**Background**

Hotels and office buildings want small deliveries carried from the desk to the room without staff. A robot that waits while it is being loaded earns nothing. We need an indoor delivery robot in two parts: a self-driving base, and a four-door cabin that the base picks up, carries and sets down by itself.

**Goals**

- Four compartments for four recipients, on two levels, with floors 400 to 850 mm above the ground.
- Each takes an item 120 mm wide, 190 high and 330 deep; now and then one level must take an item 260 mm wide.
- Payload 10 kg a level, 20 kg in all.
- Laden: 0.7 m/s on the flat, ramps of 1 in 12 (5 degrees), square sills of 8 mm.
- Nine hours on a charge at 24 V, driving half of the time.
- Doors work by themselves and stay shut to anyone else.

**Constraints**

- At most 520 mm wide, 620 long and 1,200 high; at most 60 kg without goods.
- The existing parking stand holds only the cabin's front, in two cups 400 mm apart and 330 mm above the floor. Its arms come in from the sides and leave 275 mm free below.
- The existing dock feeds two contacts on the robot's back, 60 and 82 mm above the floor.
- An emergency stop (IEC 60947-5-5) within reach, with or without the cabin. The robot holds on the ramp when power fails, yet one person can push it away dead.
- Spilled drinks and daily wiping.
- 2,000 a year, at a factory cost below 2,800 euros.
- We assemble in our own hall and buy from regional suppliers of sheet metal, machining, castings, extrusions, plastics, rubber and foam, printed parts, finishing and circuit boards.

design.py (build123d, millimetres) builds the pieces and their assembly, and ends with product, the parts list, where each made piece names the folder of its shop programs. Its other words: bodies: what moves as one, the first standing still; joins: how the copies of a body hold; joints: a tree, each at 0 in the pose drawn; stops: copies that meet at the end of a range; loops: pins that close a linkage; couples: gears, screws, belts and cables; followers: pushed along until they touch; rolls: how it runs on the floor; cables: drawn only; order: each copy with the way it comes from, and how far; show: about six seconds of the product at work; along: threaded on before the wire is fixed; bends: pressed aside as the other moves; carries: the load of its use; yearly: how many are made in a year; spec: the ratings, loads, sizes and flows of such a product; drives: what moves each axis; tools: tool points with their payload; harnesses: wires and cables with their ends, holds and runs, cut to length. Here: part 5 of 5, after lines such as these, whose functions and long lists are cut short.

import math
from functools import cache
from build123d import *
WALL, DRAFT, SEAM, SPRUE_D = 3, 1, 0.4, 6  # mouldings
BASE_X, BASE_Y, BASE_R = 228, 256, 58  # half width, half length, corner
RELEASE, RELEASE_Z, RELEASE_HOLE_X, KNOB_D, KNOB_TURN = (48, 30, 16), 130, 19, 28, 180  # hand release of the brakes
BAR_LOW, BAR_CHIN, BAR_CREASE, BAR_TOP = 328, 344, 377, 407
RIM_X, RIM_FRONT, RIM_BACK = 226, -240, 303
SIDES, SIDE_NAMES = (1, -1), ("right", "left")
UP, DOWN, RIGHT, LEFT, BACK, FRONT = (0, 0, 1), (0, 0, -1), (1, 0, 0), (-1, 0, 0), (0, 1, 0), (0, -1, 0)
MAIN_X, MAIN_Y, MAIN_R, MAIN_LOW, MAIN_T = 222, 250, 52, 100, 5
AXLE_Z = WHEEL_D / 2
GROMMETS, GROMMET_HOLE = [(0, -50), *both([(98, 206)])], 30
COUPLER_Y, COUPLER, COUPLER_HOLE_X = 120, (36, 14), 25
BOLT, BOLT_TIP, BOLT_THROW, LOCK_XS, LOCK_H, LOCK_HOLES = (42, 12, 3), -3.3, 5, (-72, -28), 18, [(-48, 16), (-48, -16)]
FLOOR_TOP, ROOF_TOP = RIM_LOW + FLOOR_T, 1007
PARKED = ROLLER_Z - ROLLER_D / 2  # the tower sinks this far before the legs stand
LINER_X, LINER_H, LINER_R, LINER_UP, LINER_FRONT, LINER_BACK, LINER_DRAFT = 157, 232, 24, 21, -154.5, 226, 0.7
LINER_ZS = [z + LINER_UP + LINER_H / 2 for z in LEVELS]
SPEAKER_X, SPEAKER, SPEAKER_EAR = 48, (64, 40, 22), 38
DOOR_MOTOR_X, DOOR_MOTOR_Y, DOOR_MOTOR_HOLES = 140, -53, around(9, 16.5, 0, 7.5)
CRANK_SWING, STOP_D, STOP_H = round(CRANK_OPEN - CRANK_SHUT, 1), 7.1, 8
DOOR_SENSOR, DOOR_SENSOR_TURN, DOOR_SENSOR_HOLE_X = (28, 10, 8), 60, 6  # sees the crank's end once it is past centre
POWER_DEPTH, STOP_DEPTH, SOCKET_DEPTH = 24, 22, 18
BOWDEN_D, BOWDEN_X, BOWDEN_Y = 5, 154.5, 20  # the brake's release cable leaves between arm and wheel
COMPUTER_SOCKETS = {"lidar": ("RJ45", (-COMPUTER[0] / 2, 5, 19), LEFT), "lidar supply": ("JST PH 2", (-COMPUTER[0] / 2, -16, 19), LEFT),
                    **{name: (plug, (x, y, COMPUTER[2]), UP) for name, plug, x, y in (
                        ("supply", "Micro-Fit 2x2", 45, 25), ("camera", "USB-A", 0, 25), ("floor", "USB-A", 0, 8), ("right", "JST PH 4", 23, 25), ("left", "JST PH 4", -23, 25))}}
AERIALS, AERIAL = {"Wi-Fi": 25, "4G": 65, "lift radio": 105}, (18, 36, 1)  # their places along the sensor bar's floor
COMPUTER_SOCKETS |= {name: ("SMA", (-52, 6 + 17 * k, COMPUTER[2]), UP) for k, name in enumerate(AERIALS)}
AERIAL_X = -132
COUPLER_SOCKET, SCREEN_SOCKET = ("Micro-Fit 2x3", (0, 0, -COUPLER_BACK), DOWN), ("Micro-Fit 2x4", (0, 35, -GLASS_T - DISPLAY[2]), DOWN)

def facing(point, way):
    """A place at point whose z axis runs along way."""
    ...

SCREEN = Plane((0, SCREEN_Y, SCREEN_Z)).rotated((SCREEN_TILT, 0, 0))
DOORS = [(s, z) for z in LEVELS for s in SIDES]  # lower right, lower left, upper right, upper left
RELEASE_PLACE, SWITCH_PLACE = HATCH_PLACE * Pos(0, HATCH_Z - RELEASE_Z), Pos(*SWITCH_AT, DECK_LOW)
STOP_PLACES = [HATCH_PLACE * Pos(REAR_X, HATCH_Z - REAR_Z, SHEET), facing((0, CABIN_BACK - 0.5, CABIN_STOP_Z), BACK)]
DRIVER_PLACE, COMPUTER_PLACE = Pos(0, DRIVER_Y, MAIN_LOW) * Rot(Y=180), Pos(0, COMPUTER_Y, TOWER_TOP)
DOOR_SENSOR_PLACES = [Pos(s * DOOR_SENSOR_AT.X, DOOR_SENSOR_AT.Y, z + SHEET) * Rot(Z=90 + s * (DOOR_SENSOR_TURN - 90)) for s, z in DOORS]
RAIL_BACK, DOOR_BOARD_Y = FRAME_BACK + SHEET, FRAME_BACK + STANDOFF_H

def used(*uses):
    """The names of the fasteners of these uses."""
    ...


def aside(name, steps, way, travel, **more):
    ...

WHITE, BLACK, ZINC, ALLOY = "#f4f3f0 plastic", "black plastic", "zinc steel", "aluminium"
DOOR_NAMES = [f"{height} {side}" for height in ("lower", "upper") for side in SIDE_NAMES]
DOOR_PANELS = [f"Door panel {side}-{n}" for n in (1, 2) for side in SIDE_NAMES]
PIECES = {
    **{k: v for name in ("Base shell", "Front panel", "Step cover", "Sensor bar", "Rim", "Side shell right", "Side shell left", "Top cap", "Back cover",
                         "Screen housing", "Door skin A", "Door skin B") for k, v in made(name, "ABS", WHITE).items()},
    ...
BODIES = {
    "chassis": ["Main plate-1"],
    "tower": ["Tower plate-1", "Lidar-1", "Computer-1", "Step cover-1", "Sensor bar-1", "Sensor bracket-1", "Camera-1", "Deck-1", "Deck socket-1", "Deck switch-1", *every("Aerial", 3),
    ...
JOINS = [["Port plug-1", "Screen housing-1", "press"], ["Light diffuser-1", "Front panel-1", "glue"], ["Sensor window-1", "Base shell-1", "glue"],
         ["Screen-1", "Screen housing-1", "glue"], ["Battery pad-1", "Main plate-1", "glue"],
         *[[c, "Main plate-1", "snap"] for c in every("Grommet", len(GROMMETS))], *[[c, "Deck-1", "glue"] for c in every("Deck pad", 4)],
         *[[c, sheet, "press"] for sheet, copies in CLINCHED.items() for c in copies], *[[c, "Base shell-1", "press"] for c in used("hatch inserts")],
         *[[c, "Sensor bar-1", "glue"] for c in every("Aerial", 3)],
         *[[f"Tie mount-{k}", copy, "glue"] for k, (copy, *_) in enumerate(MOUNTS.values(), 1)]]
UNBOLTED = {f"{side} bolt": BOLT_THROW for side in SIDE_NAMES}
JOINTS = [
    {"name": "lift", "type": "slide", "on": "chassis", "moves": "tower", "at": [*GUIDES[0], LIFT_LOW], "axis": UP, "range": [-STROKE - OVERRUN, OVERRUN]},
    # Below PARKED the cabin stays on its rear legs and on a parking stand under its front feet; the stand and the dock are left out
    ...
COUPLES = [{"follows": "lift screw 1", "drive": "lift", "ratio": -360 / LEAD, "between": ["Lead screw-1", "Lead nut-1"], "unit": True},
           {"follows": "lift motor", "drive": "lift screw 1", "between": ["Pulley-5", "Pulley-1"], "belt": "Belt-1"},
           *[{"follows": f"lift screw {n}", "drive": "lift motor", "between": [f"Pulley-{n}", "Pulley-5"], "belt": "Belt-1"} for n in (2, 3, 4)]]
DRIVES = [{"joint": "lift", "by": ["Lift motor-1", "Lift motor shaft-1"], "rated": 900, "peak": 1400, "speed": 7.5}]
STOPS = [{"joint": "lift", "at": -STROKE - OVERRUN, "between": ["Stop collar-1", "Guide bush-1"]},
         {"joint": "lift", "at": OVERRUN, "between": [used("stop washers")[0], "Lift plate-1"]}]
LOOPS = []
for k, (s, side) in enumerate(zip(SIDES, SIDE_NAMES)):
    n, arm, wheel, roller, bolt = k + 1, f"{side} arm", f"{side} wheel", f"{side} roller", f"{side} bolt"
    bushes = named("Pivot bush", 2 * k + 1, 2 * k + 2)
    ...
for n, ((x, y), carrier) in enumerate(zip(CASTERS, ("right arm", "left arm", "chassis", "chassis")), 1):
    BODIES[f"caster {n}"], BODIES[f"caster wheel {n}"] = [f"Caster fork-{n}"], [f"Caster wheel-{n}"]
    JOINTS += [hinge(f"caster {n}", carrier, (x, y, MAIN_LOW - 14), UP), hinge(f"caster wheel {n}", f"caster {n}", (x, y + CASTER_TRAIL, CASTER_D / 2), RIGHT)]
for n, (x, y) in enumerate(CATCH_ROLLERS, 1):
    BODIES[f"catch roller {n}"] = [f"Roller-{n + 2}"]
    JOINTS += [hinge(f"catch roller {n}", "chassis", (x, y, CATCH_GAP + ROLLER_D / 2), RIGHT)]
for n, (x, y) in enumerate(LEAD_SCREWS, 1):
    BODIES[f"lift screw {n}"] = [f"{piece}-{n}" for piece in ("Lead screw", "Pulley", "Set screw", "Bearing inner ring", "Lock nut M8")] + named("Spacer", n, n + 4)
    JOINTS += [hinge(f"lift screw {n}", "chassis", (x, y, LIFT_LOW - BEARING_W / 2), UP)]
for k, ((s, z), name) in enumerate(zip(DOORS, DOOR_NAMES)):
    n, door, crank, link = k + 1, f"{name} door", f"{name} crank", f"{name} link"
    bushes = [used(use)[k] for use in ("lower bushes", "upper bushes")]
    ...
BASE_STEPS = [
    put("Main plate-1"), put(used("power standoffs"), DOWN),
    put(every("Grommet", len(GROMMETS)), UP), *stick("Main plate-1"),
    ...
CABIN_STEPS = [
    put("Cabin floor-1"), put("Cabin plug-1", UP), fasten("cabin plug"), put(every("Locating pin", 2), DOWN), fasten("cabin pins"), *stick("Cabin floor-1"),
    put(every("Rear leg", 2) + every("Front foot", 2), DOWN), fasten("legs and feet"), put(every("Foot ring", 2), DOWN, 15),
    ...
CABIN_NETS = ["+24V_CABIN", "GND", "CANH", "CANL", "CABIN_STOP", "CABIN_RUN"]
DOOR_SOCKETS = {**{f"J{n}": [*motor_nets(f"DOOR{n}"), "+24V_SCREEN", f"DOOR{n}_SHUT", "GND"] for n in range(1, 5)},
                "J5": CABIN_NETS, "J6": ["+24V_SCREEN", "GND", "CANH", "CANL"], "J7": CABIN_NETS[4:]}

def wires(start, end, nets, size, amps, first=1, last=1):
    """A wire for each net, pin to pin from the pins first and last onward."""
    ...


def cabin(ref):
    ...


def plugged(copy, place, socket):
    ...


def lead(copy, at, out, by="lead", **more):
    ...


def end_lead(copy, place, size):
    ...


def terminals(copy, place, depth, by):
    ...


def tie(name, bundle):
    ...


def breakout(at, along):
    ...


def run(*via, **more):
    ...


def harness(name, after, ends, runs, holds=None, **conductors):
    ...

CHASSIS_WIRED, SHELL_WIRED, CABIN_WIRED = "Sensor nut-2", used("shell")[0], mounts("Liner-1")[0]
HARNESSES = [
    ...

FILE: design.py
    *[harness(f"Aerial {name}", "Aerial-1", {"aerial": lead(f"Aerial-{n}", (AERIAL_X + AERIAL[0] / 2, y, BAR_LOW + WALL + 2.5), RIGHT),
                                            "computer": plugged("Computer-1", COMPUTER_PLACE, COMPUTER_SOCKETS[name]) | {"keyed": "label"}},
              [run("aerial", 82 + 13 * n, (-75, 0.8 * y, 337), "computer")], cables=[{"kind": "coax", "d": 1.4, "from": "aerial", "to": "computer"}])
      for n, (name, y) in enumerate(AERIALS.items(), 1)],
    harness("Cabin feed", CABIN_WIRED, {"board": cabin("J5"), "plug": plugged("Cabin plug-1", facing((0, COUPLER_Y, FLOOR_TOP), DOWN), COUPLER_SOCKET)},
            [run("plug", 110, (0, 140, 454), "a", 98, (0, 240, 450), "b", 100, (0, 256, 526), (0, 277, 545), "board")], {"a": tie("feed", 4.9), "b": tie("feed back", 4.9)},
            wires=wires("board", "plug", CABIN_NETS, "AWG22 silicone", 1.2)),
    *[harness(f"Door motor {name}", CABIN_WIRED, {"board": cabin(f"J{n}"), "motor": lead(f"Door motor-{n}", (s * DOOR_MOTOR_X, DOOR_MOTOR_Y + 74, z - 12.5), BACK),
                                                 "sensor": end_lead(f"Door sensor-{n}", DOOR_SENSOR_PLACES[n - 1], DOOR_SENSOR)},
              [run("motor", 110, "x"), run("sensor", 115, (s * 171, 55, z + 8), "x", dressed=True),
               run("x", 42, "a", 145 if n > 2 else 150, (s * 152, 212, z - 12), (s * 112, 234, z - 12 if n > 2 else z), "b", cover="braid"),
               run("b", 105 if n > 2 else 112, (s * 62, 260, LINER_ZS[0] + (52 if n > 2 else -58)), "board")],
              {"x": breakout((s * 170, 120, z - 12), BACK), "a": tie(f"door {n} side", 4.2), "b": tie(f"door {n} back", 4.2)},
              wires=wires("board", "motor", DOOR_SOCKETS[f"J{n}"][:6], "AWG26", 0.25) + wires("board", "sensor", DOOR_SOCKETS[f"J{n}"][6:], "AWG26", 0.01, 7))
      for n, ((s, z), name) in enumerate(zip(DOORS, DOOR_NAMES), 1)],
    harness("Screen", used("roof tails")[0],
            {"board": cabin("J6"), "loop": cabin("J7"), "screen": plugged("Screen-1", SCREEN.location, SCREEN_SOCKET),
             "stop": terminals("Stop button-2", STOP_PLACES[1], STOP_DEPTH, "spade 2.8"),
             **{side: lead(f"Speaker-{n}", (s * SPEAKER_X, RAIL_BACK + 16, LINER_ZS[1] + SPEAKER[1] / 2), UP) for n, (s, side) in enumerate(zip(SIDES, SIDE_NAMES), 1)}},
            [run("screen", 372, (25, -15, 1018), (0, 35, 1014), (35, 100, 1011), (0, 165, 1010), (10, 212, 988), (24, 244, 958), "x", cover="braid"),
             run("stop", 120, (-16, 236, 948), (-42, 256, 950), (-20, 264, 942), "x"), run("right", 85, (30, 257, 930), "x"), run("left", 85, (-30, 257, 930), "x"),
             run("x", 31, "a", 42, "c", 185, (0, 255, 815), "b", 37, "y", cover="braid"), run("y", 50, (8, 274, 632), "board"), run("y", 45, (-8, 268, 630), "loop")],
            {"x": breakout((0, 253, 922), DOWN), "a": tie("screen top", 4.8), "c": tie("screen middle", 4.8), "b": tie("screen foot", 4.8),
             "y": breakout((0, 254, 650), (0, 0.8, -0.6))},
            wires=wires("board", "screen", DOOR_SOCKETS["J6"], "AWG24 silicone", 0.5) + wires("loop", "stop", DOOR_SOCKETS["J7"], "AWG22 silicone", 1.2)
            + wires("screen", "right", ["RIGHT_P", "RIGHT_N"], "AWG24 silicone", 1, 5) + wires("screen", "left", ["LEFT_P", "LEFT_N"], "AWG24 silicone", 1, 7)),
]
# Two Bowden cables lead from the brakes under the main plate and up through the rear grommets to the release knob
RELEASE_CABLES = [{"d": BOWDEN_D, "finish": BLACK, "through": [
    [f"{side} arm", [s * BOWDEN_X, BOWDEN_Y, AXLE_Z], list(BACK)], ["chassis", [s * 150, 85, 86], [-s * 0.4, 0.9, 0]], ["chassis", [s * 108, 160, 86], [-s * 0.2, 1, 0]],
    ["chassis", [s * 104, GROMMETS[1][1], MAIN_LOW + MAIN_T / 2], [-s * 0.1, 0.6, 0.8]], ["chassis", [s * 74, 241, RELEASE_Z], [-s, 0.3, 0]],
    ["chassis", list((RELEASE_PLACE * Pos(s * RELEASE[0] / 2, 0, -RELEASE[2] / 2)).position), [-s, 0, 0]]]} for s, side in zip(SIDES, SIDE_NAMES)]

product = {
    "name": "Indoor delivery robot with lift-off four-door cabin",
    "yearly": 2000,
    "pieces": PIECES,
    "bodies": BODIES,
    "joins": JOINS,
    "joints": JOINTS,
    "stops": STOPS,
    "loops": LOOPS,
    "couples": COUPLES,
    "followers": [{"joint": "deck switch", "between": ["Switch plunger-1", "Cabin floor-1"], "toward": 1}],
    "cables": RELEASE_CABLES,
    "bends": [[f"Door seal-{k // 2 + 1}", panel] for k, panel in enumerate(DOOR_PANELS)],
    "drives": DRIVES,
    "tools": [{"on": f"Liner-{n}", "at": [0, (LINER_FRONT + LINER_BACK) / 2, z - LINER_H / 4], "payload_kg": 10} for n, z in enumerate(LINER_ZS, 1)],
    "carries": [{"on": [f"Liner-{n}"], "newtons": 100} for n in (1, 2)],
    "rolls": {"along": FRONT, "wheels": [["right wheel", "Tyre-1"], ["left wheel", "Tyre-2"], *[[f"caster wheel {n}", f"Caster wheel-{n}"] for n in range(1, 5)]]},
    "harnesses": HARNESSES,
    "order": [*BASE_STEPS, *aside("cabin", CABIN_STEPS, UP, 420, aside={f"Cabin bolt-{n}": [-s * BOLT_THROW, 0, 0] for n, s in enumerate(SIDES, 1)})],
    "show": [{"light": True, "seconds": 0.3}, {"move": {"roll": 500}, "seconds": 1.5},
             *[{"move": {f"{name} crank": angle for name in DOOR_NAMES}, "seconds": 2.4} for angle in (CRANK_SWING, 0)],
             {"move": {"lift": -PARKED}, "seconds": 2.4}, {"move": UNBOLTED, "seconds": 0.2}],
    "spec": {"size": [2 * BASE_X, BASE_Y + RIM_BACK, 1085], "grams": 48000, "volts": 24, "run_hours": 9},
}
